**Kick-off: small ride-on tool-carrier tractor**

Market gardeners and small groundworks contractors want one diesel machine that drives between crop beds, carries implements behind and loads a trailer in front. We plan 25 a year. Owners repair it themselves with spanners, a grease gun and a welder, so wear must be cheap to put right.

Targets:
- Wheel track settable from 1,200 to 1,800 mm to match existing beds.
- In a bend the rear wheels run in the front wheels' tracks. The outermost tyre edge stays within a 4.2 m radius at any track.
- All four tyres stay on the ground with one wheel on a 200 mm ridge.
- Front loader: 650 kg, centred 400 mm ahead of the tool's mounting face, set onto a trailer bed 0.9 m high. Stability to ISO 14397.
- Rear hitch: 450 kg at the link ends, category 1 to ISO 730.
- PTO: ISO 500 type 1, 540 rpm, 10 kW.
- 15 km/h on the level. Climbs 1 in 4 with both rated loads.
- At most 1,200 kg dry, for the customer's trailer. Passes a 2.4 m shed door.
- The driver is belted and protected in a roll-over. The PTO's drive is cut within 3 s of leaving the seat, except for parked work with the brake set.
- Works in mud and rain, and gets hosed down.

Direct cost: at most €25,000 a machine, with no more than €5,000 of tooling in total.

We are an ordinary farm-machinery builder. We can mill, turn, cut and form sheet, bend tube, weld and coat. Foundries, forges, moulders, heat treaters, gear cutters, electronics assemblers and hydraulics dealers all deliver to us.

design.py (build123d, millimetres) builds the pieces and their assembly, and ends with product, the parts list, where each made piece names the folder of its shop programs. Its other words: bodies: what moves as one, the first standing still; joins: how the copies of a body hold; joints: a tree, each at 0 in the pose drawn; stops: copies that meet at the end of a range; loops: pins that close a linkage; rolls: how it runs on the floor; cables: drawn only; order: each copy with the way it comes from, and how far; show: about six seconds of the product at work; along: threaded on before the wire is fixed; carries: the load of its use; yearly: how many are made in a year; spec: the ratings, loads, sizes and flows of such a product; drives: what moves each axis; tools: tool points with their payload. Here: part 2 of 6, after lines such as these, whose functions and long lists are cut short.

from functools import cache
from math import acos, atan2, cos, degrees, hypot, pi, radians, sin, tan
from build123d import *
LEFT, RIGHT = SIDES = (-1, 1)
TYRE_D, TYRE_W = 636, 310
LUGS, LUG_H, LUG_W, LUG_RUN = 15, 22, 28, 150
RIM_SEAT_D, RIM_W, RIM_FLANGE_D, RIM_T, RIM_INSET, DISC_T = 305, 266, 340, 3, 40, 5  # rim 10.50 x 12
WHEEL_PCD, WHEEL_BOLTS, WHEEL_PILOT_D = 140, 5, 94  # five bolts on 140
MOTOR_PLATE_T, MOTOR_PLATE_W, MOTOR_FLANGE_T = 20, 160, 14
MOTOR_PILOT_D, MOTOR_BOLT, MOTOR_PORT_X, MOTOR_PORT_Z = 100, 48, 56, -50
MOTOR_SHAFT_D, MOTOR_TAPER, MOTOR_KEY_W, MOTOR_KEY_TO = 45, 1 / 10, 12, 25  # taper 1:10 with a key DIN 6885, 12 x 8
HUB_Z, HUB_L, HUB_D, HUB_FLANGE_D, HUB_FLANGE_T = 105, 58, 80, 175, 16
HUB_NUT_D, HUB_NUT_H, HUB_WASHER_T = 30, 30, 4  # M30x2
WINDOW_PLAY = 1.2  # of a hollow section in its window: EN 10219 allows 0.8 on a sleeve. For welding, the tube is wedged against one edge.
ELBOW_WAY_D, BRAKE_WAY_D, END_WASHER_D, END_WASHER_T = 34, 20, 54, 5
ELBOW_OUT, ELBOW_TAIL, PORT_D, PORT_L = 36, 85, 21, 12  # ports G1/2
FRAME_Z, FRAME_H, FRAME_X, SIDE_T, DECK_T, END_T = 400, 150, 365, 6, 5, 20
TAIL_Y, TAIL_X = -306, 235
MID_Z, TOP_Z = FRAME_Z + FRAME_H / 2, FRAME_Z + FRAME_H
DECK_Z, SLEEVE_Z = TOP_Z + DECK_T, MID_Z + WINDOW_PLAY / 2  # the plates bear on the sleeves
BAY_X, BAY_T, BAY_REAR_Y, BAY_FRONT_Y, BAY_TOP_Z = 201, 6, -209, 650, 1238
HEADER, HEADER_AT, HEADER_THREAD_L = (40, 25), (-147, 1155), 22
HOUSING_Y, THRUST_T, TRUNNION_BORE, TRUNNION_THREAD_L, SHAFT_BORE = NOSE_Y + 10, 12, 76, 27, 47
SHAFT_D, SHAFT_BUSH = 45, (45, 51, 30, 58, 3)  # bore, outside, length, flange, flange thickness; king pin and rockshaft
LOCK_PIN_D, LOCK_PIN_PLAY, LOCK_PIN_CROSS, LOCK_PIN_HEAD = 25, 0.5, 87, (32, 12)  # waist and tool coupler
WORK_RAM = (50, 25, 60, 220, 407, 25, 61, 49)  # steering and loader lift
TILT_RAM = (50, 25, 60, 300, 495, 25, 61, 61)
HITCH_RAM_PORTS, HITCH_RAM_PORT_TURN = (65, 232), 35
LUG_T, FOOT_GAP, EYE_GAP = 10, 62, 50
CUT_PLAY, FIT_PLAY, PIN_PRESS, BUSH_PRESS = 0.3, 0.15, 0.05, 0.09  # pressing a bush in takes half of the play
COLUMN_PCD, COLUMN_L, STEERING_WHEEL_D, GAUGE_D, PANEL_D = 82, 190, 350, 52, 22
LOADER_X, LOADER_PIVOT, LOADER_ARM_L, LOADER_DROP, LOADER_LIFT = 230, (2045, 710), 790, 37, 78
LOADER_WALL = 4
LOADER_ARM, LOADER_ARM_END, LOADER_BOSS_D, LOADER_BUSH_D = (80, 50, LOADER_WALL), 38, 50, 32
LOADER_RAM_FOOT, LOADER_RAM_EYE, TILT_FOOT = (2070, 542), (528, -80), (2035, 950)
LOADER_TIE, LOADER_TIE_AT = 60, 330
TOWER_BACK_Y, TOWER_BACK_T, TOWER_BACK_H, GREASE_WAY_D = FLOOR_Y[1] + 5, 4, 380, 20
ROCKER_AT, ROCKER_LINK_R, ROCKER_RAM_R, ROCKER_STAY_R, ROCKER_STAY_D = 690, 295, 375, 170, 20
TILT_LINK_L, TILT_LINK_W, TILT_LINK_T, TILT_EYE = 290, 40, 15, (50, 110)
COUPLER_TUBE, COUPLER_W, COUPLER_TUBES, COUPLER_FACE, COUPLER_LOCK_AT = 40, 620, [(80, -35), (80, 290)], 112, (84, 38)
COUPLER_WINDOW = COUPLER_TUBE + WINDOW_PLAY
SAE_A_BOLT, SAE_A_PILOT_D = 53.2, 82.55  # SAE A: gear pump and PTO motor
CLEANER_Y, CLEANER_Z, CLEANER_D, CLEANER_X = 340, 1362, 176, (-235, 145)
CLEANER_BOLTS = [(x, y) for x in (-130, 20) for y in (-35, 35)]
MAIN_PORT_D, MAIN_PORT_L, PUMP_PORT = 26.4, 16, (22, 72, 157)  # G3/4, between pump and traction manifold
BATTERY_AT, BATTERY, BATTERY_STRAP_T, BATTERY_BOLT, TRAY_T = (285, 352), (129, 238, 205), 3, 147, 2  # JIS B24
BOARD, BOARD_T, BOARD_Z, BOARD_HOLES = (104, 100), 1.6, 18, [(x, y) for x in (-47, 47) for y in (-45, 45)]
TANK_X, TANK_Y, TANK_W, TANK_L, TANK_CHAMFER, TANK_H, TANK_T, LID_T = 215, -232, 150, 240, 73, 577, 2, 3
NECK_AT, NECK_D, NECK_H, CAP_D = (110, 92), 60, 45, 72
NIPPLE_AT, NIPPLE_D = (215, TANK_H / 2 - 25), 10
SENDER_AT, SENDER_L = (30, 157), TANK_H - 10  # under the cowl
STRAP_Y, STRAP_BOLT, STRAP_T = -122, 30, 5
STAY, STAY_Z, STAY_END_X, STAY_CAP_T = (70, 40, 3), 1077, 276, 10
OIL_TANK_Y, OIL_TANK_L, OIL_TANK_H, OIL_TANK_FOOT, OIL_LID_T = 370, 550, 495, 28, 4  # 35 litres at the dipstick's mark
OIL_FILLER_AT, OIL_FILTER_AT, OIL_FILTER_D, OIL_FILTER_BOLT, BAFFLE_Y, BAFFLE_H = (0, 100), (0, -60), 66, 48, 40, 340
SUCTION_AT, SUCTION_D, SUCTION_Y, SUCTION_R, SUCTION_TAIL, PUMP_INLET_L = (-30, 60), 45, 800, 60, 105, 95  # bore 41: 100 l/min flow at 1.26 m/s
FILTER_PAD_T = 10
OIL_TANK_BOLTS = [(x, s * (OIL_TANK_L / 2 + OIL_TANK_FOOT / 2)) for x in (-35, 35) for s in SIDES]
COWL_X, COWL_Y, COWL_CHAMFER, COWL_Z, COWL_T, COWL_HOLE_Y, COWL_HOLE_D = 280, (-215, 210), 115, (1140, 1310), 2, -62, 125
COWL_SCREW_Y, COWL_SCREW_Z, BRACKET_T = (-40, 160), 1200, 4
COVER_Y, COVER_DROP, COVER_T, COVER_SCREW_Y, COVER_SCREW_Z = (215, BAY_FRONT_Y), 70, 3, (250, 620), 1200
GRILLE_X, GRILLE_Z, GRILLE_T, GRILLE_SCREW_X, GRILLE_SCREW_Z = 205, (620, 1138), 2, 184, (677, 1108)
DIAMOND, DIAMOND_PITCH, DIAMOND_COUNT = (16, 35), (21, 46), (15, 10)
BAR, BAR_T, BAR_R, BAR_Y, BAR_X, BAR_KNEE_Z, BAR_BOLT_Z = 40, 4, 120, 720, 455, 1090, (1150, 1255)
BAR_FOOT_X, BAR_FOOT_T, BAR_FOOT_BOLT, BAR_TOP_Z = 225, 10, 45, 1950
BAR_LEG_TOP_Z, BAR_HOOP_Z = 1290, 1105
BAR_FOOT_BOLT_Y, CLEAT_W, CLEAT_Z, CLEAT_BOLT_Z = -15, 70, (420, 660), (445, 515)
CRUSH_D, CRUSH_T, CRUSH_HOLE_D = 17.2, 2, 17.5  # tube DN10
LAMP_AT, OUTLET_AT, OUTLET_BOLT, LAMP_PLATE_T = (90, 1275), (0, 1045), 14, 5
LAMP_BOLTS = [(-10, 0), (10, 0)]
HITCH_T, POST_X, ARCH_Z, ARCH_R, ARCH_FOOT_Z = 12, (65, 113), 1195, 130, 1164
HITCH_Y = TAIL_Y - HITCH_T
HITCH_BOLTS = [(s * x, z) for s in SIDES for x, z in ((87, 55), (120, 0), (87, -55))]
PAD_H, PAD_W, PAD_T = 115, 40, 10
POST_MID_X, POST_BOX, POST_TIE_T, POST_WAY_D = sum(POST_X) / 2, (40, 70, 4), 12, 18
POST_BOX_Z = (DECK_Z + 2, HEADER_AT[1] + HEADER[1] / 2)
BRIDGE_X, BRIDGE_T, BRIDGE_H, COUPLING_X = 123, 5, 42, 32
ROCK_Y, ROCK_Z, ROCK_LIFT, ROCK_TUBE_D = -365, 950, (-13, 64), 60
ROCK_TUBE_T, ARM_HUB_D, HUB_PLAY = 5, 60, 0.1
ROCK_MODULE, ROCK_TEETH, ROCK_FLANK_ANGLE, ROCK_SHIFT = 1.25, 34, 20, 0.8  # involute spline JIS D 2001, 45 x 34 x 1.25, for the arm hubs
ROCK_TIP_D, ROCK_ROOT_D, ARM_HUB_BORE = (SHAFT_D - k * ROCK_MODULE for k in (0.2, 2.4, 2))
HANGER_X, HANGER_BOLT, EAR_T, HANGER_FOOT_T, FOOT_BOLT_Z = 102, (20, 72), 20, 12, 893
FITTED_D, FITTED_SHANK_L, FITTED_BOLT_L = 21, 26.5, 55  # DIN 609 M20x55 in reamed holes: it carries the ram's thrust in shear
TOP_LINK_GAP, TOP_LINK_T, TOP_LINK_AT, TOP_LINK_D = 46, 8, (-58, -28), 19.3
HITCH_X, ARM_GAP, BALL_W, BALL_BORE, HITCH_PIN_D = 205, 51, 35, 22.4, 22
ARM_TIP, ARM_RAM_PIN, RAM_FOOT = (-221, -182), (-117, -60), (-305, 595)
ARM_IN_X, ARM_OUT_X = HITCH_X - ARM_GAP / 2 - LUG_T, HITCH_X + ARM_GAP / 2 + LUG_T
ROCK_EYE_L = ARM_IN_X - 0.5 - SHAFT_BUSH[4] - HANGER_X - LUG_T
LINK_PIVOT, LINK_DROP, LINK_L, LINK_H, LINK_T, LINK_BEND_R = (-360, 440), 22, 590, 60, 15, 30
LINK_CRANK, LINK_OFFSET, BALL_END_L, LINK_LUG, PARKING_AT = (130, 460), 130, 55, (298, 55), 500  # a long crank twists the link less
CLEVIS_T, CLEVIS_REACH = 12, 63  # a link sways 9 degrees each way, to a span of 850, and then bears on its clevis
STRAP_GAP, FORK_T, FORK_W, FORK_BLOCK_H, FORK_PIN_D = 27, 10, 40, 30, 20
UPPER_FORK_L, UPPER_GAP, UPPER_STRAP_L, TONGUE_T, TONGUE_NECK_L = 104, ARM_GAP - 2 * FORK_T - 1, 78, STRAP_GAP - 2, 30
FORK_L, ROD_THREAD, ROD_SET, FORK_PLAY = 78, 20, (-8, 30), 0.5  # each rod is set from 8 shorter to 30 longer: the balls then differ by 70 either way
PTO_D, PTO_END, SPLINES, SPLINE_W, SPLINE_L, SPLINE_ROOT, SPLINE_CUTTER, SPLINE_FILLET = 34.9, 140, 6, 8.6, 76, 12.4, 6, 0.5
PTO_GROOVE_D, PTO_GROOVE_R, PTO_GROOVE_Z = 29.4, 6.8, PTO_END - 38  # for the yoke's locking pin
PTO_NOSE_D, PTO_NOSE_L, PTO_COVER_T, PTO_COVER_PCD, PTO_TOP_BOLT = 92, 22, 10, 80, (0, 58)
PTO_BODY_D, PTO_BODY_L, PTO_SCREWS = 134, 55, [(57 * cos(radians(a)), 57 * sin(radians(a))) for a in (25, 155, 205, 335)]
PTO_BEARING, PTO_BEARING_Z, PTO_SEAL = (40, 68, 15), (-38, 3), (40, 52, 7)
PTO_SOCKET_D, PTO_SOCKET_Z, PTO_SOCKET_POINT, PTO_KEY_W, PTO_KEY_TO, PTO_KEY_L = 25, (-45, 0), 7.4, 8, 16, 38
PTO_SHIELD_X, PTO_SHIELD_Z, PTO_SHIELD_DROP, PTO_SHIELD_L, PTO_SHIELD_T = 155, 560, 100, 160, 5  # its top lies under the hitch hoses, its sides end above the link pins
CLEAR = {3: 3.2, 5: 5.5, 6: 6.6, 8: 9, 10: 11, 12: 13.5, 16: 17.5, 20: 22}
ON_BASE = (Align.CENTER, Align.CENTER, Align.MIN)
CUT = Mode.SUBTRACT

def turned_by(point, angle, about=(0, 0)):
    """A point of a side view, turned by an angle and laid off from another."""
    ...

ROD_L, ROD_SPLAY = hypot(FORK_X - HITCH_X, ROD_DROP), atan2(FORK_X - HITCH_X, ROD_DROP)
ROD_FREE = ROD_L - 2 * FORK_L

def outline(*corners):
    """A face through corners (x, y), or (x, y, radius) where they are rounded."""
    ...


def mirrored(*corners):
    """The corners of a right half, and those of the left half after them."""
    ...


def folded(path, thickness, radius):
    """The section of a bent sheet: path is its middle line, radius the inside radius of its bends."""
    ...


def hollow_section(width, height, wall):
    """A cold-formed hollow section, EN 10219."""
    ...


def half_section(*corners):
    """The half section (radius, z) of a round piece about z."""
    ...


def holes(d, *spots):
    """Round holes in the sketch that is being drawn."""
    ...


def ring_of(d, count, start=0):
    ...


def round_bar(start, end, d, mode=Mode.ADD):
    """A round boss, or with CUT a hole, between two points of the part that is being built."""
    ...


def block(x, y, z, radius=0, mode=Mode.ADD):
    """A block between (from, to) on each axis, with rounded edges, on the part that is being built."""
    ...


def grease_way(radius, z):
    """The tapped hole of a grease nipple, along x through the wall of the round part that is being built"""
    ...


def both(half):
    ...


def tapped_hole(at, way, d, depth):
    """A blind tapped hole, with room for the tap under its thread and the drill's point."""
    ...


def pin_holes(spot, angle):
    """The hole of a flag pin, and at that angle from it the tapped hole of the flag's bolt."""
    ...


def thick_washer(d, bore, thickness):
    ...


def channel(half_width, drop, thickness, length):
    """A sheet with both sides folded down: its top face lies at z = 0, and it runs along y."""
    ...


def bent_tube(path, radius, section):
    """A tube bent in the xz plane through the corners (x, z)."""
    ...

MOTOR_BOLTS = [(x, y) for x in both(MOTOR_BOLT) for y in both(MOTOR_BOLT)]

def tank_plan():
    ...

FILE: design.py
@cache
def make_tank_outer_shell():
    """Drawn from the tank's inner rear corner; the left tank takes the same shells upside down."""
    t, inset = TANK_T, TANK_T / 2 * tan(radians(22.5))
    path = [(t, t / 2), (TANK_W - TANK_CHAMFER - inset, t / 2), (TANK_W - t / 2, TANK_CHAMFER + inset), (TANK_W - t / 2, TANK_L - t)]
    with BuildPart() as shell:
        extrude(folded(path, t, t), amount=TANK_H / 2, both=True)
    return shell.part


@cache
def make_tank_inner_shell():
    t = TANK_T
    with BuildPart() as shell:
        extrude(folded([(t / 2, 0), (t / 2, TANK_L - t / 2), (TANK_W, TANK_L - t / 2)], t, t), amount=TANK_H / 2, both=True)
        for z in both(NIPPLE_AT[1]):
            round_bar((0, NIPPLE_AT[0], z), (t, NIPPLE_AT[0], z), NIPPLE_D + 0.2, CUT)
    return shell.part


@cache
def make_tank_floor():
    with BuildPart() as floor:
        extrude(tank_plan(), amount=LID_T)
    return floor.part


@cache
def make_tank_lid():
    with BuildPart() as lid:
        with BuildSketch():
            add(tank_plan())
            holes(NECK_D - 8, NECK_AT)
            holes(CLEAR[16], SENDER_AT)
        extrude(amount=LID_T)
    return lid.part


@cache
def make_tank_strap():
    with BuildPart() as strap:
        with BuildSketch():
            add(outline(*mirrored((25, -STRAP_BOLT - 20, 8), (25, 140, 8))))
            holes(CLEAR[10], *[(0, z) for z in both(STRAP_BOLT)])
        extrude(amount=STRAP_T)
    return strap.part


STAY_L = STAY_END_X - BRIDGE_X - STAY_CAP_T


@cache
def make_tank_stay():
    """Runs outward along z from its cap; the outer end is mitred."""
    with BuildPart() as stay:
        extrude(hollow_section(*STAY), amount=STAY_L)
        split(bisect_by=Plane((0, -STAY[1] / 2, STAY_L), z_dir=(0, 1, 1)), keep=Keep.BOTTOM)
    return stay.part


@cache
def make_stay_cap():
    with BuildPart() as cap:
        with BuildSketch():
            RectangleRounded(STAY[0], STAY[1], 2 * STAY[2])
            holes(10, (0, 0))
        extrude(amount=STAY_CAP_T)
    return cap.part


@cache
def make_stay_end():
    """Closes the stay's mitre."""
    with BuildPart() as end:
        with BuildSketch():
            RectangleRounded(STAY[0] - 2, round(STAY[1] / cos(radians(45))) - 3, 2 * STAY[2])
        extrude(amount=STAY[2])
    return end.part


@cache
def make_oil_tank_shell():
    """One side and one end; two of them make the tank. The front one's port is the suction, the rear one's the drain."""
    t, x, y = TANK_T, TANK_W / 2, OIL_TANK_L / 2
    with BuildPart() as shell:
        extrude(folded([(x - t / 2, -y), (x - t / 2, y - t / 2), (t - x, y - t / 2)], t, t), amount=OIL_TANK_H)
        round_bar((SUCTION_AT[0], y - t, SUCTION_AT[1]), (SUCTION_AT[0], y, SUCTION_AT[1]), SUCTION_D + 0.2, CUT)
    return shell.part


@cache
def make_oil_tank_floor():
    with BuildPart() as floor:
        with BuildSketch():
            RectangleRounded(TANK_W, OIL_TANK_L + 2 * OIL_TANK_FOOT, 10)
            holes(CLEAR[8], *OIL_TANK_BOLTS)
        extrude(amount=LID_T)
    return floor.part


@cache
def make_oil_tank_baffle():
    """Makes the returning oil rise and shed its air before it reaches the suction; its clipped corners let the tank drain"""
    x = TANK_W / 2 - TANK_T
    with BuildPart() as baffle:
        extrude(outline(*mirrored((x - 30, 0), (x, 30), (x, BAFFLE_H))), amount=TANK_T)
    return baffle.part


@cache
def make_oil_tank_lid():
    with BuildPart() as lid:
        with BuildSketch():
            RectangleRounded(TANK_W, OIL_TANK_L, 2 * TANK_T)
            holes(NECK_D - 8, OIL_FILLER_AT)
            holes(OIL_FILTER_D + 1, OIL_FILTER_AT)
        extrude(amount=OIL_LID_T)
    return lid.part


@cache
def make_filter_pad():
    """Welded all round on the lid, which closes its tapped holes from beneath"""
    with BuildPart() as pad:
        with BuildSketch():
            RectangleRounded(2 * OIL_FILTER_BOLT + 28, 92, 20)
            holes(OIL_FILTER_D + 1, (0, 0))
            holes(6, *[(x, 0) for x in both(OIL_FILTER_BOLT)])
        extrude(amount=FILTER_PAD_T)
    return pad.part


# ---------------------------------------------------------------- cowl, grille, roll bar

@cache
def make_cowl_band():
    t, inset = COWL_T, COWL_T / 2 * tan(radians(22.5))
    x, rear, screw_z = COWL_X - t / 2, COWL_Y[0] + t / 2, COWL_SCREW_Z - COWL_Z[0]
    path = mirrored((-x, COWL_Y[1]), (-x, COWL_Y[0] + COWL_CHAMFER + inset), (COWL_CHAMFER - COWL_X + inset, rear))
    with BuildPart() as band:
        extrude(folded(path, t, t), amount=COWL_Z[1] - COWL_Z[0] - t)
        for y in COWL_SCREW_Y:
            round_bar((-COWL_X, y, screw_z), (COWL_X, y, screw_z), CLEAR[6] + 1, CUT)
        for x in both(POST_MID_X):  # notches over the hitch posts' ties
            block((x - 23, x + 23), (COWL_Y[0], COWL_Y[0] + t), (0, POST_BOX_Z[1] + POST_TIE_T + 4 - COWL_Z[0]), mode=CUT)
    return band.part


@cache
def make_cowl_top():
    with BuildPart() as top:
        with BuildSketch():
            add(outline(*mirrored((COWL_X - COWL_CHAMFER, COWL_Y[0], 4), (COWL_X, COWL_Y[0] + COWL_CHAMFER, 4), (COWL_X, COWL_Y[1], 2))))
            holes(COWL_HOLE_D, (0, COWL_HOLE_Y))
        extrude(amount=COWL_T)
    return top.part


COVER_MID_Y, COVER_TOP_Z, COVER_X = sum(COVER_Y) / 2, BAY_TOP_Z + COVER_T, BAY_X + BAY_T + COVER_T


@cache
def make_engine_cover():
    """Lies lower than the cowl and carries the air cleaner"""
    with BuildPart() as cover:
        add(channel(COVER_X, COVER_DROP, COVER_T, COVER_Y[1] - COVER_Y[0]))
        with BuildSketch():
            with Locations(*[(x, CLEANER_Y + y - COVER_MID_Y) for x, y in CLEANER_BOLTS]):
                Circle(CLEAR[8] / 2)
            with Locations((0, 125)), GridLocations(36, 0, 9, 1):
                SlotOverall(110, 14, rotation=90)  # vents
        extrude(amount=-COVER_T, mode=CUT)
        for y in COVER_SCREW_Y:
            at = (y - COVER_MID_Y, COVER_SCREW_Z - COVER_TOP_Z)
            round_bar((-COVER_X, *at), (COVER_X, *at), CLEAR[6] + 1, CUT)
    return cover.part


GRILLE_SCREWS = [(x, z - GRILLE_Z[0]) for x in both(GRILLE_SCREW_X) for z in GRILLE_SCREW_Z]
# Two staggered fields of diamonds: first middle, count
DIAMOND_FIELDS = [((-DIAMOND_PITCH[0] * (DIAMOND_COUNT[0] - 1 - k) / 2, 36 + DIAMOND_PITCH[1] * k / 2), (DIAMOND_COUNT[0] - k, DIAMOND_COUNT[1] + 1 - k)) for k in (0, 1)]
DIAMOND_CORNERS = [(DIAMOND[0] / 2, 0), (0, DIAMOND[1] / 2), (-DIAMOND[0] / 2, 0), (0, -DIAMOND[1] / 2)]


@cache
def make_grille():
    diamond = Wire.make_polygon(DIAMOND_CORNERS)
    field = [Pos(x + i * DIAMOND_PITCH[0], y + j * DIAMOND_PITCH[1]) * diamond
             for (x, y), (across, up) in DIAMOND_FIELDS for i in range(across) for j in range(up)]
    screws = [Wire.make_circle(CLEAR[8] / 2, Plane((x, y, 0))) for x, y in GRILLE_SCREWS]
    sheet = Face(outline(*mirrored((GRILLE_X, 0), (GRILLE_X, GRILLE_Z[1] - GRILLE_Z[0]))).wire(), field + screws)
    with BuildPart() as grille:
        extrude(sheet, amount=GRILLE_T, dir=(0, 0, 1), clean=False)
    return grille.part


BAR_FOOT_Z = DECK_Z + BAR_FOOT_T
BAR_LEG_PATH = [(0, 0), (0, BAR_KNEE_Z - BAR_FOOT_Z - BAR_X + BAR_FOOT_X), (BAR_X - BAR_FOOT_X, BAR_KNEE_Z - BAR_FOOT_Z), (BAR_X - BAR_FOOT_X, BAR_LEG_TOP_Z - BAR_FOOT_Z)]
BAR_HOOP_PATH = mirrored((BAR_X, 0), (BAR_X, BAR_TOP_Z - BAR_HOOP_Z))


@cache
def make_roll_bar_leg():
    x = BAR_X - BAR_FOOT_X
    with BuildPart() as leg:
        add(bent_tube(BAR_LEG_PATH, BAR_R, hollow_section(BAR, BAR, BAR_T)))
        for z in BAR_BOLT_Z:
            round_bar((x, -BAR, z - BAR_FOOT_Z), (x, BAR, z - BAR_FOOT_Z), CRUSH_HOLE_D, CUT)
    return leg.part


@cache
def make_roll_bar_hoop():
    with BuildPart() as hoop:
        add(bent_tube(BAR_HOOP_PATH, BAR_R, hollow_section(BAR, BAR, BAR_T)))
        for x in both(BAR_X):
            for z in BAR_BOLT_Z:
                round_bar((x, -BAR, z - BAR_HOOP_Z), (x, BAR, z - BAR_HOOP_Z), CRUSH_HOLE_D, CUT)
    return hoop.part


@cache
def make_roll_bar_foot():
    with BuildPart() as foot:
        with BuildSketch():
            add(outline(*mirrored((BAR_FOOT_BOLT + 18, -32, 8), (BAR_FOOT_BOLT + 18, BAR / 2, 8))))
            holes(CLEAR[12], *[(x, BAR_FOOT_BOLT_Y) for x in both(BAR_FOOT_BOLT)])
            holes(10, (0, 0))  # drains the leg
        extrude(amount=BAR_FOOT_T)
    return foot.part


@cache
def make_roll_bar_cleat():
    """Ties a leg down to the nose plate; drawn from the floor"""
    with BuildPart() as cleat:
        with BuildSketch():
            add(outline(*mirrored((CLEAT_W / 2, CLEAT_Z[0], 10), (CLEAT_W / 2, BAR_FOOT_Z, 20), (12, CLEAT_Z[1], 8))))
            holes(CLEAR[12], *[(0, z) for z in CLEAT_BOLT_Z])
        extrude(amount=BAR_FOOT_T)
    return cleat.part


@cache
def make_crush_sleeve():
    """Carries a bolt's clamping force through the roll bar's tube"""
    with BuildPart() as sleeve:
        Cylinder(CRUSH_D / 2, BAR)
        Hole(CRUSH_D / 2 - CRUSH_T)
    return sleeve.part


@cache
def make_lamp_plate():
    """Held by the roll bar's bolts; x runs outward from the leg, y up from the knee."""
    lamp, outlet = ((x, z - BAR_KNEE_Z) for x, z in (LAMP_AT, OUTLET_AT))
    with BuildPart() as plate:
        with BuildSketch():
            add(outline((-26, outlet[1] - 25, 5), (28, outlet[1] - 25, 5), (28, 5, 5), (20, 15, 5), (20, lamp[1] - 50, 10), (lamp[0] + 22, lamp[1] - 15, 10),
                        (lamp[0] + 22, lamp[1] + 18, 10), (-20, lamp[1] + 18, 5), (-20, 15, 5), (-26, 5, 5)))
            holes(CLEAR[12], *[(0, z - BAR_KNEE_Z) for z in BAR_BOLT_Z])
            holes(CLEAR[6], *[turned_by(spot, 0, lamp) for spot in LAMP_BOLTS])
            holes(CLEAR[6], *[(outlet[0] + 14, outlet[1] + z) for z in both(OUTLET_BOLT)])
        extrude(amount=LAMP_PLATE_T)
    return plate.part


@cache
def make_battery_tray():
    return channel(BATTERY[0] / 2 + 2 * TRAY_T + 0.5, 25, TRAY_T, BATTERY[1])


BATTERY_STRAP_W, BATTERY_STRAP_Y = 30, BATTERY[1] / 2 + 3 + BATTERY_STRAP_T / 2
BATTERY_STRAP_PATH = mirrored((BATTERY_BOLT + 12, BATTERY_STRAP_T / 2), (BATTERY_STRAP_Y, BATTERY_STRAP_T / 2), (BATTERY_STRAP_Y, TRAY_T + BATTERY[2] + BATTERY_STRAP_T / 2))


@cache
def make_battery_strap():
    t = BATTERY_STRAP_T
    with BuildPart() as strap:
        extrude(Plane.YZ * folded(BATTERY_STRAP_PATH, t, t), amount=BATTERY_STRAP_W / 2, both=True)
        for y in both(BATTERY_BOLT):
            round_bar((0, y, 0), (0, y, t), CLEAR[8], CUT)
    return strap.part


@cache
def make_interlock_board():
    """Fuses, relays and the seat switch's delay"""
    with BuildPart() as board:
        with BuildSketch():
            Rectangle(*BOARD)
            holes(CLEAR[3], *BOARD_HOLES)
        extrude(amount=BOARD_T)
    return board.part


# ---------------------------------------------------------------- hitch

@cache
def make_hitch_plate():
    """One plate about the PTO's axis: bolting flange, two posts, and the arch behind the cowl."""
    half, foot, middle = FRAME_H / 2, ARCH_FOOT_Z - MID_Z, ARCH_Z - MID_Z
    with BuildPart() as plate:
        with BuildSketch():
            add(outline(*mirrored((TAIL_X, -half, 5), (TAIL_X, half), (POST_X[1], half, 6), (POST_X[1], foot, 6), (ARCH_R, foot, 6), (ARCH_R, middle))))
            with BuildLine():
                ThreePointArc((ARCH_R, middle), (0, middle + ARCH_R), (-ARCH_R, middle))
                Line((-ARCH_R, middle), (ARCH_R, middle))
            make_face()
            add(outline(*mirrored((POST_X[0], half, 6), (POST_X[0], foot, 6))), mode=CUT)
            holes(PTO_NOSE_D + CUT_PLAY, (0, 0))
            holes(CLEAR[16], *HITCH_BOLTS)
            holes(8, *PTO_SCREWS)
            holes(CLEAR[8], PTO_TOP_BOLT)
            holes(12, *[(x, FOOT_BOLT_Z - MID_Z) for x in both(POST_MID_X)])
        extrude(amount=HITCH_T)
    return plate.part


@cache
def make_post_pad():
    with BuildPart() as pad:
        with BuildSketch():
            RectangleRounded(PAD_W, PAD_H, 4)
        extrude(amount=PAD_T)
    return pad.part


STAY_Y, POST_BOX_Y = TANK_Y - STAY[0] / 2, TAIL_Y + POST_BOX[1] / 2


@cache
def make_post_box():
    """Backs a post, which bends under the lift ram; a key reaches the stay's screw through it"""
    low, high = POST_BOX_Z
    with BuildPart() as box:
        extrude(hollow_section(*POST_BOX), amount=high - low)
        round_bar(*[(x, STAY_Y - POST_BOX_Y, STAY_Z - low) for x in both(POST_BOX[0])], POST_WAY_D, CUT)
        round_bar((0, 0, FOOT_BOLT_Z - low), (0, -POST_BOX[1], FOOT_BOLT_Z - low), CLEAR[12], CUT)
    return box.part


@cache
def make_post_tie():
    """Caps a post's box and reaches under the cowl to the header; about its bolt"""
    with BuildPart() as tie:
        with BuildSketch():
            add(outline(*mirrored((POST_BOX[0] / 2, TAIL_Y - HEADER_AT[0]), (POST_BOX[0] / 2, HEADER[0] / 2, 10))))
            holes(CLEAR[12], (0, 0))
        extrude(amount=POST_TIE_T)
    return tie.part


CLEVIS_BACK = HITCH_Y - LINK_PIVOT[0]
CLEVIS_TOP = TOP_Z - LINK_PIVOT[1]


CLEVIS_CHEEK = [(-CLEVIS_REACH, 35, 40), (-CLEVIS_REACH, -32, 30), (-25, -56, 30), (CLEVIS_BACK, -34)]


@cache
def make_link_clevis():
    """About the lower link's pin; it reaches past the ball, as the link's sway stop."""
    with BuildPart() as clevis:
        with BuildSketch():
            add(outline((CLEVIS_BACK, CLEVIS_TOP), (20, CLEVIS_TOP, 10), *CLEVIS_CHEEK))
            holes(HITCH_PIN_D, (0, 0))
        extrude(amount=CLEVIS_T)
    return clevis.part


@cache
def make_ram_clevis():
    """The right link's clevis, carried over the hitch plate's edge to the foot of the ram; its neck is 80 wide."""
    y, z = RAM_FOOT[0] - LINK_PIVOT[0], RAM_FOOT[1] - LINK_PIVOT[1]
    with BuildPart() as clevis:
        with BuildSketch():
            add(outline((CLEVIS_BACK, CLEVIS_TOP), (CLEVIS_BACK + HITCH_T, CLEVIS_TOP), (CLEVIS_BACK + HITCH_T, CLEVIS_TOP + 8, 6), (y + 28, z - 20, 10), (y + 28, z + 28, 26),
                        (y - 36, z + 28, 26), (-30, CLEVIS_TOP + 4, 60), *CLEVIS_CHEEK))
            holes(HITCH_PIN_D, (0, 0), (y, z))
        extrude(amount=CLEVIS_T)
    return clevis.part


@cache
def make_coupling_bridge():
    """Carries the two quick couplings and ties the posts to the tank stays; its inner face lies on y = 0."""
    t, reach = BRIDGE_T, STAY_Y - HITCH_Y
    x = BRIDGE_X - t / 2
    with BuildPart() as bridge:
        extrude(folded(mirrored((-x, reach + 20), (-x, -t / 2)), t, t), amount=BRIDGE_H / 2, both=True)
        round_bar((-BRIDGE_X, reach, 0), (BRIDGE_X, reach, 0), CLEAR[10], CUT)
        for x in both(COUPLING_X):
            round_bar((x, -t, 0), (x, 0, 0), PANEL_D + 0.5, CUT)
    return bridge.part


HANGER_BACK, ROCK_SPIGOT_D = HITCH_Y - ROCK_Y, 52


@cache
def make_hanger():
    """Carries the cross tube; about the rockshaft."""
    low, top = FOOT_BOLT_Z - ROCK_Z - 20, HANGER_BOLT[1] + 28
    with BuildPart() as hanger:
        with BuildSketch():
            add(outline((HANGER_BACK, low), (HANGER_BACK, top, 5), (-4, top, 22), (-48, 0, 42), (25, low, 8)))
            holes(ROCK_SPIGOT_D + CUT_PLAY, (0, 0))
            holes(FITTED_D, HANGER_BOLT)
        extrude(amount=LUG_T)
    return hanger.part


@cache
def make_hanger_foot():
    """About its screw; the hanger is welded on its +x edge."""
    with BuildPart() as foot:
        with BuildSketch():
            add(outline((-21, -20, 6), (HANGER_X - POST_MID_X, -20), (HANGER_X - POST_MID_X, 20), (-21, 20, 6)))
            holes(CLEAR[12], (0, 0))
        extrude(amount=HANGER_FOOT_T)
    return foot.part


@cache
def make_hanger_ear():
    back = HANGER_BACK - HANGER_BOLT[0]
    with BuildPart() as ear:
        with BuildSketch():
            add(outline((back, -36), (back, 32), (-26, 26, 22), (-26, -24, 22)))
            holes(FITTED_D, (0, 0))
        extrude(amount=EAR_T)
    return ear.part


@cache
def make_cross_tube():
    with BuildPart() as tube:
        with BuildSketch():
            Circle(ROCK_TUBE_D / 2)
            Circle(ROCK_TUBE_D / 2 - ROCK_TUBE_T, mode=CUT)
        extrude(amount=HANGER_X, both=True)
        grease_way(ROCK_TUBE_D / 2, 0)
    return tube.part

@cache
def make_bearing_eye(stock=0):
    """Its spigot sits in the hanger, below z = 0."""
    r, seat, deep, bore = ROCK_TUBE_D / 2, SHAFT_BUSH[1] / 2, ROCK_EYE_L - SHAFT_BUSH[2] - 1, SHAFT_BORE / 2
    with BuildPart() as eye:
        revolve(half_section((bore, 1 - LUG_T), (ROCK_SPIGOT_D / 2 - 1, 1 - LUG_T), (ROCK_SPIGOT_D / 2, 2 - LUG_T), (ROCK_SPIGOT_D / 2, 0), (r, 0), (r, ROCK_EYE_L - 1),
                             (r - 1, ROCK_EYE_L), (seat + 1, ROCK_EYE_L), (seat - stock, ROCK_EYE_L - 1 - stock), (seat - stock, deep), (bore, deep)), Axis.Z)
    return eye.part


@cache
def make_top_link_lug():
    with BuildPart() as lug:
        with BuildSketch():
            add(outline((41, 41, 40), (-28, 41, 36), (-92, -28, 21), (-66, -56, 14), (41, -38, 36)))
            holes(ROCK_TUBE_D + CUT_PLAY, (0, 0))
            holes(TOP_LINK_D, TOP_LINK_AT)
        extrude(amount=TOP_LINK_T)
    return lug.part


ROCKSHAFT_END, ROCKSHAFT_CHAMFER, ROCKSHAFT_THREAD_L = ARM_OUT_X, 2, 24  # the end washers seat on the shaft
ROCK_SPLINE_FROM = ARM_IN_X + LUG_T
ROCK_NECK_D, ROCK_NECK_L, ROCK_NECK_ANGLE, ROCK_NECK_R = ROCK_ROOT_D - 0.1, 12, 30, 5  # the hob's run-out, under the inner arm


def spline_gap(floor_d, play=0):
    """A gap of the rockshaft's spline, on the x axis; narrowed by the play, a tooth of the hub. Its root radii aren't drawn"""
    pitch_d, top_d, pressure = ROCK_MODULE * ROCK_TEETH, SHAFT_D + 1, radians(ROCK_FLANK_ANGLE)
    width = ROCK_MODULE * (pi / 2 - 2 * ROCK_SHIFT * tan(pressure)) - play

    def on_flank(d, side):
        slope = acos(pitch_d * cos(pressure) / d)
        return turned_by((d / 2, 0), side * degrees(width / pitch_d + tan(slope) - slope - tan(pressure) + pressure))

    with BuildSketch() as gap:
        with BuildLine():
            for side in SIDES:
                ThreePointArc(*[on_flank(d, side) for d in (floor_d, (floor_d + top_d) / 2, top_d)])
            for d in (floor_d, top_d):
                RadiusArc(on_flank(d, RIGHT), on_flank(d, LEFT), d / 2)
        make_face()
    return gap.sketch


def rockshaft_section(journal_stock=0, tip_stock=0):
    """The journal in the middle; each side of it a neck, and the end that is splined."""
    journal, neck, tip = (SHAFT_D - FIT_PLAY) / 2 + journal_stock, ROCK_NECK_D / 2, ROCK_TIP_D / 2 + tip_stock
    inner, lead, slope = ROCK_SPLINE_FROM - ROCK_NECK_L, ROCKSHAFT_CHAMFER + tip_stock, tan(radians(ROCK_NECK_ANGLE))
    half = [(0, ROCKSHAFT_END), (tip - lead, ROCKSHAFT_END), (tip, ROCKSHAFT_END - lead), (tip, ROCK_SPLINE_FROM + (tip - neck) / slope),
            (neck, ROCK_SPLINE_FROM, ROCK_NECK_R), (neck, inner, ROCK_NECK_R), (journal, inner - (journal - neck) / slope)]
    return half_section(*half, *[(r, -z, *rest) for r, z, *rest in reversed(half)])


@cache
def make_rockshaft():
    """Quenched and tempered to 40 HRC, and splined at both ends: it bears the stalled ram with all the load on the left link."""
    gap = spline_gap(ROCK_ROOT_D)
    with BuildPart() as shaft:
        revolve(rockshaft_section(), Axis.Z)
        for s in SIDES:
            with BuildSketch(Plane.XY.offset(s * ROCKSHAFT_END)):
                with PolarLocations(0, ROCK_TEETH):
                    add(gap)
            extrude(amount=s * (ARM_IN_X - ROCKSHAFT_END), mode=CUT)
            tapped_hole((0, 0, s * ROCKSHAFT_END), (0, 0, -s), 12, ROCKSHAFT_THREAD_L)
    return shaft.part


@cache
def make_lift_arm():
    """About the rockshaft, lowered."""
    with BuildPart() as arm:
        with BuildSketch():
            add(outline((50, 55, 35), (-235, -45, 35), (-250, -210, 24), (-197, -210, 24), (-175, -115, 30), (35, -28, 35)))
            holes(SHAFT_D + CUT_PLAY, (0, 0))
            holes(HITCH_PIN_D, ARM_TIP, ARM_RAM_PIN)
        extrude(amount=LUG_T)
    return arm.part


@cache
def make_arm_hub():
    """Welded between a pair of arms; it takes their torque to the spline."""
    tooth = spline_gap(ARM_HUB_BORE, HUB_PLAY)
    with BuildPart() as hub:
        with BuildSketch():
            Circle(ARM_HUB_D / 2)
            holes(SHAFT_D, (0, 0))
            with PolarLocations(0, ROCK_TEETH):
                add(tooth)
        extrude(amount=ARM_GAP)
    return hub.part


HITCH_PIN_CROSS, RAM_PIN_CROSS, FORK_PIN_CROSS, FORK_PIN_HEAD_X, LINCH_D, LINCH_HEAD, PIN_HEAD_D = 104, 82, 63, 28, 8, 14, 25


def headed_pin(d, cross_at, head_l, seat=0, head_d=PIN_HEAD_D):
    """The head stands on z = 0, the shank points to -z, the cross hole lies along x. With a seat, it is a drive fit under its head."""
    r, tight, head, end = (d - FIT_PLAY) / 2, (d + PIN_PRESS) / 2, head_d / 2, -cross_at - 14
    neck = [(r, -seat - 1), (tight, -seat), (tight, 0)] if seat else [(r, 0)]
    with BuildPart() as pin:
        revolve(half_section((0, end), (r - 1.5, end), (r, end + 3), *neck, (head, 0), (head, head_l - 1), (head - 1, head_l), (0, head_l)), Axis.Z)
        round_bar((-d, 0, -cross_at), (d, 0, -cross_at), LINCH_D + 0.2, CUT)
    return pin.part


@cache
def make_lock_pin():
    """Put in and drawn by hand"""
    head_d, head_l = LOCK_PIN_HEAD
    return headed_pin(LOCK_PIN_D, LOCK_PIN_CROSS, head_l, head_d=head_d)


@cache
def make_hitch_pin():
    return headed_pin(HITCH_PIN_D, HITCH_PIN_CROSS, 52, LUG_T - 1)


@cache
def make_hitch_ram_pin():
    return headed_pin(HITCH_PIN_D, RAM_PIN_CROSS, 25, LUG_T - 1)


@cache
def make_fork_pin():
    return headed_pin(FORK_PIN_D, FORK_PIN_CROSS, 5, FORK_PIN_HEAD_X + LINK_LUG_T / 2)


LINK_PATH = [(BALL_END_L, 0), (LINK_CRANK[0], 0), (LINK_CRANK[1], LINK_OFFSET), (LINK_L - BALL_END_L, LINK_OFFSET)]


@cache
def make_lower_link():
    """Along x from its pivot, cranked toward +y; left and right are one piece, turned over."""
    with BuildPart() as link:
        extrude(folded(LINK_PATH, LINK_T, LINK_BEND_R), amount=LINK_H / 2, both=True)
        round_bar(*[(PARKING_AT, LINK_OFFSET + y, 0) for y in both(LINK_T)], LINCH_D + 0.2, CUT)  # the implement's linchpin is parked here
    return link.part


LINK_LUG_T = LINK_T


@cache
def make_link_lug():
    """Stands on the link's upper edge; about the fork's pin."""
    back = LINK_H / 2 - LINK_LUG[1]
    with BuildPart() as lug:
        with BuildSketch():
            add(outline(*mirrored((28, back), (17, 20, 19))))
            holes(FORK_PIN_D, (0, 0))
        extrude(amount=LINK_LUG_T / 2, both=True)
    return lug.part


def fork_strap(length, pin_d, slant=0):
    """Runs from its pin at the origin to -y; the hole may be drilled at a slant."""
    way = Vector(0, -sin(slant), cos(slant)) * 3 * FORK_T
    with BuildPart() as strap:
        with BuildSketch():
            Circle(FORK_W / 2)
            Rectangle(FORK_W, length, align=(Align.CENTER, Align.MAX))
        extrude(amount=FORK_T / 2, both=True)
        round_bar(-way, way, pin_d, CUT)
    return strap.part


@cache
def make_upper_strap():
    return fork_strap(UPPER_STRAP_L, HITCH_PIN_D + FORK_PLAY)


@cache
def make_knuckle_tongue():
    """Welded between the upper straps; about its pin, which lies across theirs, so that the rod swings sideways without bending."""
    neck, r = UPPER_FORK_L - UPPER_STRAP_L, FORK_W / 2
    with BuildPart() as tongue:
        with BuildSketch():
            add(outline(*mirrored((r, -r, r - 1), (r, 10, 10), (UPPER_GAP / 2, neck - 2, 6), (UPPER_GAP / 2, neck + TONGUE_NECK_L))))
            holes(FORK_PIN_D, (0, 0))
        extrude(amount=TONGUE_T / 2, both=True)
    return tongue.part


@cache
def make_knuckle_strap():
    return fork_strap(FORK_L - 6, FORK_PIN_D + FORK_PLAY)


@cache
def make_lower_strap():
    """The rod splays outward, so the hole is drilled at that angle."""
    return fork_strap(FORK_L - 6, FORK_PIN_D + FORK_PLAY, ROD_SPLAY)


def fork_block(bore):
    with BuildPart() as fork:
        Box(STRAP_GAP, FORK_W, FORK_BLOCK_H, align=ON_BASE)
        Hole(bore / 2)
    return fork.part


@cache
def make_fork_block():
    return fork_block(ROD_THREAD)


@cache
def make_swivel_block():
    return fork_block(ROD_THREAD + FORK_PLAY)


@cache
def make_swivel_washer():
    return thick_washer(STRAP_GAP - 2, CLEAR[12], END_WASHER_T)


LIFT_ROD_D, LEVELLING_ROD_D, TOMMY_D = 25, 30, 10
ROD_END = ROD_FREE / 2 + ROD_SET[1] + ROD_THREAD  # at its longest a rod is still one diameter deep in its fork
ROD_THREAD_L, SWIVEL_END, SWIVEL_THREAD_L = ROD_END - ROD_FREE / 2 + ROD_THREAD / 2 - ROD_SET[0], ROD_FREE / 2 + FORK_BLOCK_H + 0.3, 23


@cache
def make_rod_blank(d):
    """Swivels in the knuckle's fork and screws into the lower one, where a nut locks it."""
    r, z, neck = ROD_THREAD / 2, ROD_FREE / 2, ROD_THREAD_L - ROD_END + 4
    barrel = [(d / 2, z - 25)] * (d > LIFT_ROD_D)
    with BuildPart() as rod:
        revolve(half_section((0, -ROD_END), (r - 2, -ROD_END), (r, 2 - ROD_END), (r, neck), (d / 2, neck + 2 * (d - ROD_THREAD)), *barrel, (LIFT_ROD_D / 2, z), (r, z),
                             (r, SWIVEL_END - 1), (r - 1, SWIVEL_END), (0, SWIVEL_END)), Axis.Z)
        tapped_hole((0, 0, SWIVEL_END), (0, 0, -1), 12, SWIVEL_THREAD_L)
    return rod.part


@cache
def make_lift_rod():
    """Is set by turning its lower fork, off the link."""
    return make_rod_blank(LIFT_ROD_D)


@cache
def make_levelling_rod():
    """Is set under load, with a bar in the cross hole."""
    with BuildPart() as rod:
        add(make_rod_blank(LEVELLING_ROD_D))
        round_bar(*[(x, 0, 0) for x in both(LEVELLING_ROD_D)], TOMMY_D, CUT)
    return rod.part


# ---------------------------------------------------------------- PTO

PTO_MOTOR_BOLTS = [(0, y) for y in both(SAE_A_BOLT)]
PTO_COVER_SCREWS = ring_of(PTO_COVER_PCD, 4)
PTO_MOTOR_THREAD_L, PTO_COVER_THREAD_L, PTO_SHOULDER_D, PTO_COVER_BORE, PTO_TOP_THREAD_L = 24, 12, 62, 46, 12


@cache
def make_pto_housing():
    seat, pilot, nose, body = PTO_BEARING[1] / 2, (SAE_A_PILOT_D + 0.05) / 2, PTO_NOSE_D / 2, PTO_BODY_D / 2
    with BuildPart() as housing:
        revolve(half_section((pilot + 0.5, -PTO_BODY_L), (body - 1, -PTO_BODY_L), (body, 1 - PTO_BODY_L), (body, -1), (body - 1, 0), (nose, 0), (nose, PTO_NOSE_L - 1),
                             (nose - 1, PTO_NOSE_L), (seat + 1, PTO_NOSE_L), (seat, PTO_NOSE_L - 1), (seat, PTO_BEARING_Z[0]), (PTO_SHOULDER_D / 2, PTO_BEARING_Z[0]),
                             (PTO_SHOULDER_D / 2, 8 - PTO_BODY_L), (pilot, 8 - PTO_BODY_L), (pilot, 0.5 - PTO_BODY_L)), Axis.Z)
        for x, y in PTO_SCREWS:
            round_bar((x, y, -PTO_BODY_L), (x, y, 0), CLEAR[8], CUT)
        for x, y in PTO_MOTOR_BOLTS:
            tapped_hole((x, y, -PTO_BODY_L), (0, 0, 1), 12, PTO_MOTOR_THREAD_L)
        for x, y in PTO_COVER_SCREWS:
            tapped_hole((x, y, PTO_NOSE_L), (0, 0, -1), 5, PTO_COVER_THREAD_L)
        tapped_hole((*PTO_TOP_BOLT, 0), (0, 0, -1), 8, PTO_TOP_THREAD_L)
    return housing.part


@cache
def make_bearing_spacer():
    """Keeps the outer rings apart."""
    return plain_sleeve(PTO_BEARING[1] - 0.2, 61, PTO_BEARING_Z[1] - PTO_BEARING_Z[0] - PTO_BEARING[2], 0.5)


@cache
def make_pto_cover():
    """Lies on the housing at z = 0; its spigot holds the outer bearing, its recess the shaft seal."""
    spigot, low = (PTO_BEARING[1] - 0.1) / 2, PTO_BEARING_Z[1] + PTO_BEARING[2] - PTO_NOSE_L + 0.1
    r, seal, floor = PTO_NOSE_D / 2, PTO_SEAL[1] / 2, PTO_COVER_T - PTO_SEAL[2]
    with BuildPart() as cover:
        revolve(half_section((PTO_SHOULDER_D / 2, low), (spigot - 0.5, low), (spigot, low + 0.5), (spigot, 0), (r, 0), (r, PTO_COVER_T - 2), (r - 2, PTO_COVER_T), (seal + 0.5, PTO_COVER_T),
                             (seal, PTO_COVER_T - 1), (seal, floor), (PTO_COVER_BORE / 2, floor), (PTO_COVER_BORE / 2, 0), (PTO_SHOULDER_D / 2, 0)), Axis.Z)
        for x, y in PTO_COVER_SCREWS:
            round_bar((x, y, 0), (x, y, PTO_COVER_T), CLEAR[5], CUT)
    return cover.part


PTO_SEAT_D = PTO_BEARING[0] + 0.02


@cache
def make_pto_blank(grinding_stock=0):
    """The stub as it leaves the lathe: bearing seats each side of a collar, and the socket for the motor's shaft."""
    r, seat, socket, (mouth, floor) = PTO_D / 2, PTO_SEAT_D / 2 + grinding_stock, PTO_SOCKET_D / 2, PTO_SOCKET_Z
    collar, face = (PTO_BEARING_Z[0] + PTO_BEARING[2], PTO_BEARING_Z[1]), PTO_NOSE_L + PTO_COVER_T
    with BuildPart() as blank:
        revolve(half_section((socket, mouth), (PTO_SEAT_D / 2 - 1, mouth), (seat, mouth + 2 + 2 * grinding_stock), (seat, collar[0]), (23, collar[0]), (23, collar[1]), (seat, collar[1]),
                             (seat, face + 2 - 2.4 * grinding_stock), (r, face + 8), (r, PTO_END - 5), (r - 3, PTO_END), (0, PTO_END),
                             (0, floor + PTO_SOCKET_POINT), (socket - 0.25, floor), (socket - 0.25, floor - 1), (socket, floor - 1)), Axis.Z)
        with BuildSketch(Plane.XZ):
            with Locations((PTO_GROOVE_D / 2 + PTO_GROOVE_R, PTO_GROOVE_Z)):
                Circle(PTO_GROOVE_R)
        revolve(axis=Axis.Z, mode=CUT)
    return blank.part


@cache
def make_pto_stub():
    with BuildPart() as gash:  # an end mill passes along both flanks of each spline
        with BuildSketch(Plane.YZ.offset(SPLINE_ROOT)):
            with Locations(*[(y, PTO_END) for y in both((SPLINE_W + SPLINE_CUTTER) / 2)]):
                SlotCenterToCenter(2 * SPLINE_L, SPLINE_CUTTER, rotation=90)
        extrude(amount=PTO_D)
        fillet(gash.edges().group_by(Axis.X)[0], SPLINE_FILLET)
    with BuildPart() as stub:
        add(make_pto_blank())
        with BuildSketch(Plane.XY.offset(PTO_SOCKET_Z[0])):
            Rectangle(PTO_KEY_TO, PTO_KEY_W, align=(Align.MIN, Align.CENTER))
        extrude(amount=PTO_KEY_L, mode=CUT)
        for k in range(SPLINES):
            add(gash.part.transformed((0, 0, 360 * k / SPLINES)), mode=CUT)
    return stub.part


@cache
def make_pto_shield():
    """Stands out from the hitch plate over the stub; notched round the post pads."""
    t, front = PTO_SHIELD_T, PTO_SHIELD_L / 2
    with BuildPart() as shield:
        add(channel(PTO_SHIELD_X, PTO_SHIELD_DROP, t, PTO_SHIELD_L))
        for x in both(POST_MID_X):
            block((x - PAD_W / 2 - 5, x + PAD_W / 2 + 5), (front - PAD_T - 3, front), (-t, 0), mode=CUT)
    return shield.part


# ---------------------------------------------------------------- loader

@cache
def make_loader_arm():
    """Along z from its pivot; the bosses lie along y."""
    with BuildPart() as arm:
        extrude(Pos(0, 0, -LOADER_ARM_END) * hollow_section(*LOADER_ARM), amount=LOADER_ARM_L + 2 * LOADER_ARM_END)
        for z in (0, ROCKER_AT, LOADER_ARM_L):
            round_bar((0, -LOADER_ARM[1], z), (0, LOADER_ARM[1], z), LOADER_BOSS_D, CUT)
        round_bar((0, 0, ROCKER_AT), (-LOADER_ARM[0], 0, ROCKER_AT), GREASE_WAY_D, CUT)  # to the nipple of the rocker's boss
    return arm.part


BOSS_L, BUSH_GREASE_D = FOOT_GAP - 1, 4


def plain_sleeve(outside, bore, length, lead, stock=0):
    r, mouth, inside, z = outside / 2, bore / 2 + lead, bore / 2 - stock, length / 2
    with BuildPart() as sleeve:
        revolve(half_section((mouth, -z), (r - lead, -z), (r, lead - z), (r, z - lead), (r - lead, z), (mouth, z), (inside, z - lead - stock), (inside, lead + stock - z)), Axis.Z)
    return sleeve.part


@cache
def make_loader_boss(stock=0):
    with BuildPart() as boss:
        add(plain_sleeve(LOADER_BOSS_D - CUT_PLAY, LOADER_BUSH_D, BOSS_L, 1, stock))
        grease_way(LOADER_BOSS_D / 2, 0)
    return boss.part


@cache
def make_loader_bush():
    with BuildPart() as bush:
        add(plain_sleeve(LOADER_BUSH_D + BUSH_PRESS, WORK_RAM[5], BOSS_L, 0.5))
        round_bar((0, 0, 0), (LOADER_BUSH_D, 0, 0), BUSH_GREASE_D, CUT)
    return bush.part


@cache
def make_loader_tie():
    with BuildPart() as tie:
        extrude(hollow_section(LOADER_TIE, LOADER_TIE, LOADER_WALL), amount=LOADER_X - LOADER_ARM[1] / 2, both=True)
    return tie.part


@cache
def make_lift_lug():
    """Lies on the side of the arm; about the ram's pin."""
    top = -5 - LOADER_RAM_EYE[1]
    with BuildPart() as lug:
        with BuildSketch():
            add(outline(*mirrored((22, -30, 26), (65, top - 40, 10), (65, top, 10))))
            pin_holes((0, 0), 90)
        extrude(amount=LUG_T)
    return lug.part


@cache
def make_rocker_plate():
    """Along x from its pin on the arm; a pair of them turns the tilt ram's pull into the link's."""
    with BuildPart() as plate:
        with BuildSketch():
            add(outline((-28, -26, 25), (ROCKER_LINK_R, -36, 100), (ROCKER_RAM_R + 28, -26, 25), (ROCKER_RAM_R + 28, 26, 25), (ROCKER_LINK_R, 36, 100), (-28, 26, 25)))
            pin_holes((0, 0), 0)
            for r in (ROCKER_LINK_R, ROCKER_RAM_R):
                pin_holes((r, 0), 180)
            holes(ROCKER_STAY_D + CUT_PLAY, (ROCKER_STAY_R, 0))
        extrude(amount=LUG_T)
    return plate.part


@cache
def make_rocker_stay():
    with BuildPart() as stay:
        Cylinder(ROCKER_STAY_D / 2, FOOT_GAP + 2 * LUG_T)
    return stay.part


@cache
def make_tilt_link():
    """Along x from the rocker's pin; a boss is welded into each of its hollow ends."""
    with BuildPart() as link:
        with BuildSketch():
            Rectangle(TILT_LINK_L, TILT_LINK_W, align=(Align.MIN, Align.CENTER))
            holes(LOADER_BOSS_D, (0, 0), (TILT_LINK_L, 0))
        extrude(amount=TILT_LINK_T / 2, both=True)
    return link.part


@cache
def make_coupler_rib():
    """About the arm's pin; the hook at its top takes the tool's bar of 40, and the lock pin holds the tool's lug between a pair of ribs."""
    face, lip, back = COUPLER_FACE, COUPLER_FACE - 17, COUPLER_FACE - 59
    with BuildPart() as rib:
        with BuildSketch():
            add(outline((-34, -30, 30), (55, -70, 20), (face, -70, 12), (face, 385, 8), (lip, 385, 5), (lip, 328, 20), (back, 328, 20), (back, 365, 5), (back - 18, 365, 8),
                        (back - 18, 220, 60), (10, 65, 30), (-34, 28, 30)))
            with Locations(*[(x, y + WINDOW_PLAY / 2) for x, y in COUPLER_TUBES]):
                RectangleRounded(COUPLER_WINDOW, COUPLER_WINDOW, 6, mode=CUT)
            pin_holes((0, 0), 0)
            pin_holes(TILT_EYE, 90)
            holes(LOCK_PIN_D + LOCK_PIN_PLAY, COUPLER_LOCK_AT)
        extrude(amount=LUG_T)
    return rib.part


@cache
def make_coupler_tube():
    with BuildPart() as tube:
        extrude(hollow_section(COUPLER_TUBE, COUPLER_TUBE, LOADER_WALL), amount=COUPLER_W / 2, both=True)
    return tube.part


# ---------------------------------------------------------------- bought units, drawn to their outside sizes

def tyre_section(wall):
    """The carcass down to its beads, or with a wall the air inside it."""
    floor, w, seat, bead = TYRE_D / 2 - LUG_H - wall, TYRE_W / 2 - wall, RIM_SEAT_D / 2 - wall, RIM_W / 2 - wall
    shoulder, heel = (floor - 20, w - 24), RIM_FLANGE_D / 2 + 1
    with BuildSketch(Plane.XZ) as section:
        with BuildLine():
            Spline((shoulder[0], -shoulder[1]), (floor, 0), shoulder)
            for s in SIDES:
                ThreePointArc((shoulder[0], s * shoulder[1]), (232, s * (w - 4)), (heel, s * bead))
            Polyline((heel, bead), (seat, bead), (seat, -bead), (heel, -bead))
        make_face()
    return section.sketch


@cache
def make_tyre():
    """About z; seen from behind, the chevrons point up."""
    r, w = TYRE_D / 2, TYRE_W / 2
    with BuildPart() as tread:
        with BuildSketch(Plane.XZ):
            with BuildLine():
                Spline((r - 24, 16 - w), (r, 0), (r - 24, w - 16))
                Polyline((r - 24, w - 16), (r - 58, w - 2), (r - 75, w - 16), (r - 75, 16 - w), (r - 58, 2 - w), (r - 24, 16 - w))
            make_face()
        revolve(axis=Axis.Z)
    lugs = []
    for s in SIDES:
        with BuildPart() as lug:
            with BuildSketch(Plane.YZ.offset(r - 110)):
                y = -LUG_RUN / 2
                Polygon((y - 12, s * 2), (y + 4, -s * 14), (y + LUG_RUN + LUG_W / 2, s * (w + 2)), (y + LUG_RUN - LUG_W / 2 - 4, s * (w + 2)), align=None)
            extrude(amount=120, dir=(1, 0, 0))
            add(Rot(0, 0, 180) * tread.part, mode=Mode.INTERSECT)
        lugs += [lug.part.transformed((0, 0, 360 / LUGS * (k + s / 4) + 9)) for k in range(LUGS)]
    with BuildPart() as tyre:
        revolve(tyre_section(0), Axis.Z)
        add(lugs, clean=False)
        revolve(tyre_section(11), Axis.Z, clean=False, mode=CUT)
    return tyre.part


@cache
def make_rim():
    """+z is outward."""
    seat, flange, bead, well = (RIM_SEAT_D - RIM_T) / 2, RIM_FLANGE_D / 2, (RIM_W + RIM_T) / 2, 132
    path = [(flange, -bead), (seat, -bead), (seat, -80), (well, -60), (well, 60), (seat, 80), (seat, bead), (flange, bead)]
    with BuildPart() as rim:
        revolve(Plane.XZ * folded(path, RIM_T, 3), Axis.Z)
        with BuildSketch(Plane.XY.offset(-RIM_INSET)):
            Circle(well)
            holes(WHEEL_PILOT_D, (0, 0))
            holes(CLEAR[16], *ring_of(WHEEL_PCD, WHEEL_BOLTS))
            holes(22, *ring_of(220, WHEEL_BOLTS, 36))
        extrude(amount=DISC_T)
    return rim.part


MOTOR_FLANGE_Z = (-MOTOR_PLATE_T - MOTOR_FLANGE_T, -MOTOR_PLATE_T)


@cache
def make_wheel_motor():
    with BuildPart() as motor:
        revolve(half_section((0, -113), (46, -113), (52, -107), (52, -72), (55, -70), (55, -MOTOR_PLATE_T), (MOTOR_PILOT_D / 2, -MOTOR_PLATE_T), (MOTOR_PILOT_D / 2, 24),
                             (44, 34), (44, HUB_Z - 8), (40, HUB_Z - 4), (MOTOR_SHAFT_D / 2 + 0.05, HUB_Z - 4), (MOTOR_SHAFT_D / 2 + 0.05, 0), (0, 0)), Axis.Z)
        with BuildSketch(Plane.XY.offset(MOTOR_FLANGE_Z[0])):
            RectangleRounded(124, 124, 14)
            holes(12, *MOTOR_BOLTS)
        extrude(amount=MOTOR_FLANGE_Z[1] - MOTOR_FLANGE_Z[0])
        round_bar((-MOTOR_PORT_X, 0, MOTOR_PORT_Z), (MOTOR_PORT_X, 0, MOTOR_PORT_Z), 32)
        for s in SIDES:
            round_bar((s * MOTOR_PORT_X, 0, MOTOR_PORT_Z), (s * (MOTOR_PORT_X - PORT_L - 3), 0, MOTOR_PORT_Z), PORT_D, CUT)
    return motor.part


MOTOR_CONE_END, MOTOR_SHAFT_END = HUB_Z + HUB_L - 2, HUB_Z + HUB_L + HUB_WASHER_T + HUB_NUT_H + 4


@cache
def make_motor_shaft():
    r, narrow, stud = MOTOR_SHAFT_D / 2, (MOTOR_SHAFT_D - (MOTOR_CONE_END - HUB_Z) * MOTOR_TAPER) / 2, HUB_NUT_D / 2
    with BuildPart() as shaft:
        revolve(half_section((0, 0.1), (r, 0.1), (r, HUB_Z), (narrow, MOTOR_CONE_END), (stud, MOTOR_CONE_END), (stud, MOTOR_SHAFT_END - 1), (stud - 1, MOTOR_SHAFT_END),
                             (0, MOTOR_SHAFT_END)), Axis.Z)
        block((0, MOTOR_KEY_TO - 0.3), both(MOTOR_KEY_W / 2 - 0.01), (HUB_Z + 5, MOTOR_CONE_END - 5))
    return shaft.part


def elbow(port_d, port_l, across, ferrule):
    """Swivel elbow with its crimped hose tail: the thread points to -z, the tail to +y."""
    half = across / 2 - 3.5
    with BuildPart() as fitting:
        round_bar((0, 0, -port_l), (0, 0, 0), port_d)
        with BuildSketch():
            RegularPolygon(across / 2, 6, major_radius=False)
        extrude(amount=ELBOW_OUT - half - 2)
        block(both(half), both(half), (ELBOW_OUT - half - 2, ELBOW_OUT + half), 3)
        round_bar((0, 0, ELBOW_OUT), (0, 35, ELBOW_OUT), ferrule - 8)
        round_bar((0, 35, ELBOW_OUT), (0, ELBOW_TAIL, ELBOW_OUT), ferrule)
    return fitting.part


HOSE_TAIL_L = 48


def straight_tail(port_d, port_l, across, ferrule):
    """Straight and crimped; the thread points to -z."""
    with BuildPart() as fitting:
        round_bar((0, 0, -port_l), (0, 0, 0), port_d)
        with BuildSketch():
            RegularPolygon(across / 2, 6, major_radius=False)
        extrude(amount=14)
        round_bar((0, 0, 14), (0, 0, HOSE_TAIL_L), ferrule)
    return fitting.part


HOSE_FITTING, MAIN_FITTING = (PORT_D, PORT_L, 27, 23), (MAIN_PORT_D, MAIN_PORT_L, 32, 30)


@cache
def make_hose_elbow():
    return elbow(*HOSE_FITTING)


@cache
def make_hose_tail():
    return straight_tail(*HOSE_FITTING)


@cache
def make_main_elbow():
    return elbow(*MAIN_FITTING)


@cache
def make_main_tail():
    return straight_tail(*MAIN_FITTING)


def ram_barrel(ram, ports):
    """Along z from its foot's eye, whose pin lies along x."""
    bore, rod, outside, stroke, closed, pin, wide, _ = ram
    end = stroke + 110
    with BuildPart() as barrel:
        revolve(half_section((0, 16), (17, 16), (17, 42), (outside / 2, 44), (outside / 2, end - 2), (outside / 2 - 2, end), (rod / 2 + 0.03, end),
                             (rod / 2 + 0.03, stroke + 80), (bore / 2, stroke + 80), (bore / 2, 50), (0, 50)), Axis.Z)
        round_bar((-wide / 2, 0, 0), (wide / 2, 0, 0), pin + 20)
        round_bar((-wide, 0, 0), (wide, 0, 0), pin + 0.1, CUT)
        for start, tip in ports:
            round_bar(start, tip, 28)
    return barrel.part


def ram_rod(ram):
    """From its eye at the origin to -z, with its piston."""
    bore, rod, outside, stroke, closed, pin, _, wide = ram
    with BuildPart() as piston:
        round_bar((0, 0, 50 - closed), (0, 0, -16), rod)
        round_bar((0, 0, 50 - closed), (0, 0, 80 - closed), bore - 0.1)
        round_bar((-wide / 2, 0, 0), (wide / 2, 0, 0), pin + 20)
        round_bar((-wide, 0, 0), (wide, 0, 0), pin + 0.1, CUT)
    return piston.part


WORK_RAM_PORTS, WORK_RAM_PORT_Y, HITCH_RAM_PORT_X = (65, 300), 42, 50


@cache
def make_work_ram_barrel():
    return ram_barrel(WORK_RAM, [((0, WORK_RAM[0] / 2 + 1, z), (0, WORK_RAM_PORT_Y, z)) for z in WORK_RAM_PORTS])


@cache
def make_work_ram_rod():
    return ram_rod(WORK_RAM)


TILT_PORTS = [(55, y, 130) for y in both(20)]


@cache
def make_tilt_ram_barrel():
    """Both ports are in a block on its side, and look toward the foot."""
    x, _, z = TILT_PORTS[0]
    with BuildPart() as barrel:
        add(ram_barrel(TILT_RAM, []))
        block((26, x + 15), both(34), (z, z + 45), 3)
        round_bar((36, 0, z + 40), (36, 0, TILT_RAM[3] + 85), 14)  # pipe to the rod's side
    return barrel.part


@cache
def make_tilt_ram_rod():
    return ram_rod(TILT_RAM)


def hitch_ram_port(radius, z):
    return *turned_by((-radius, 0), HITCH_RAM_PORT_TURN), z
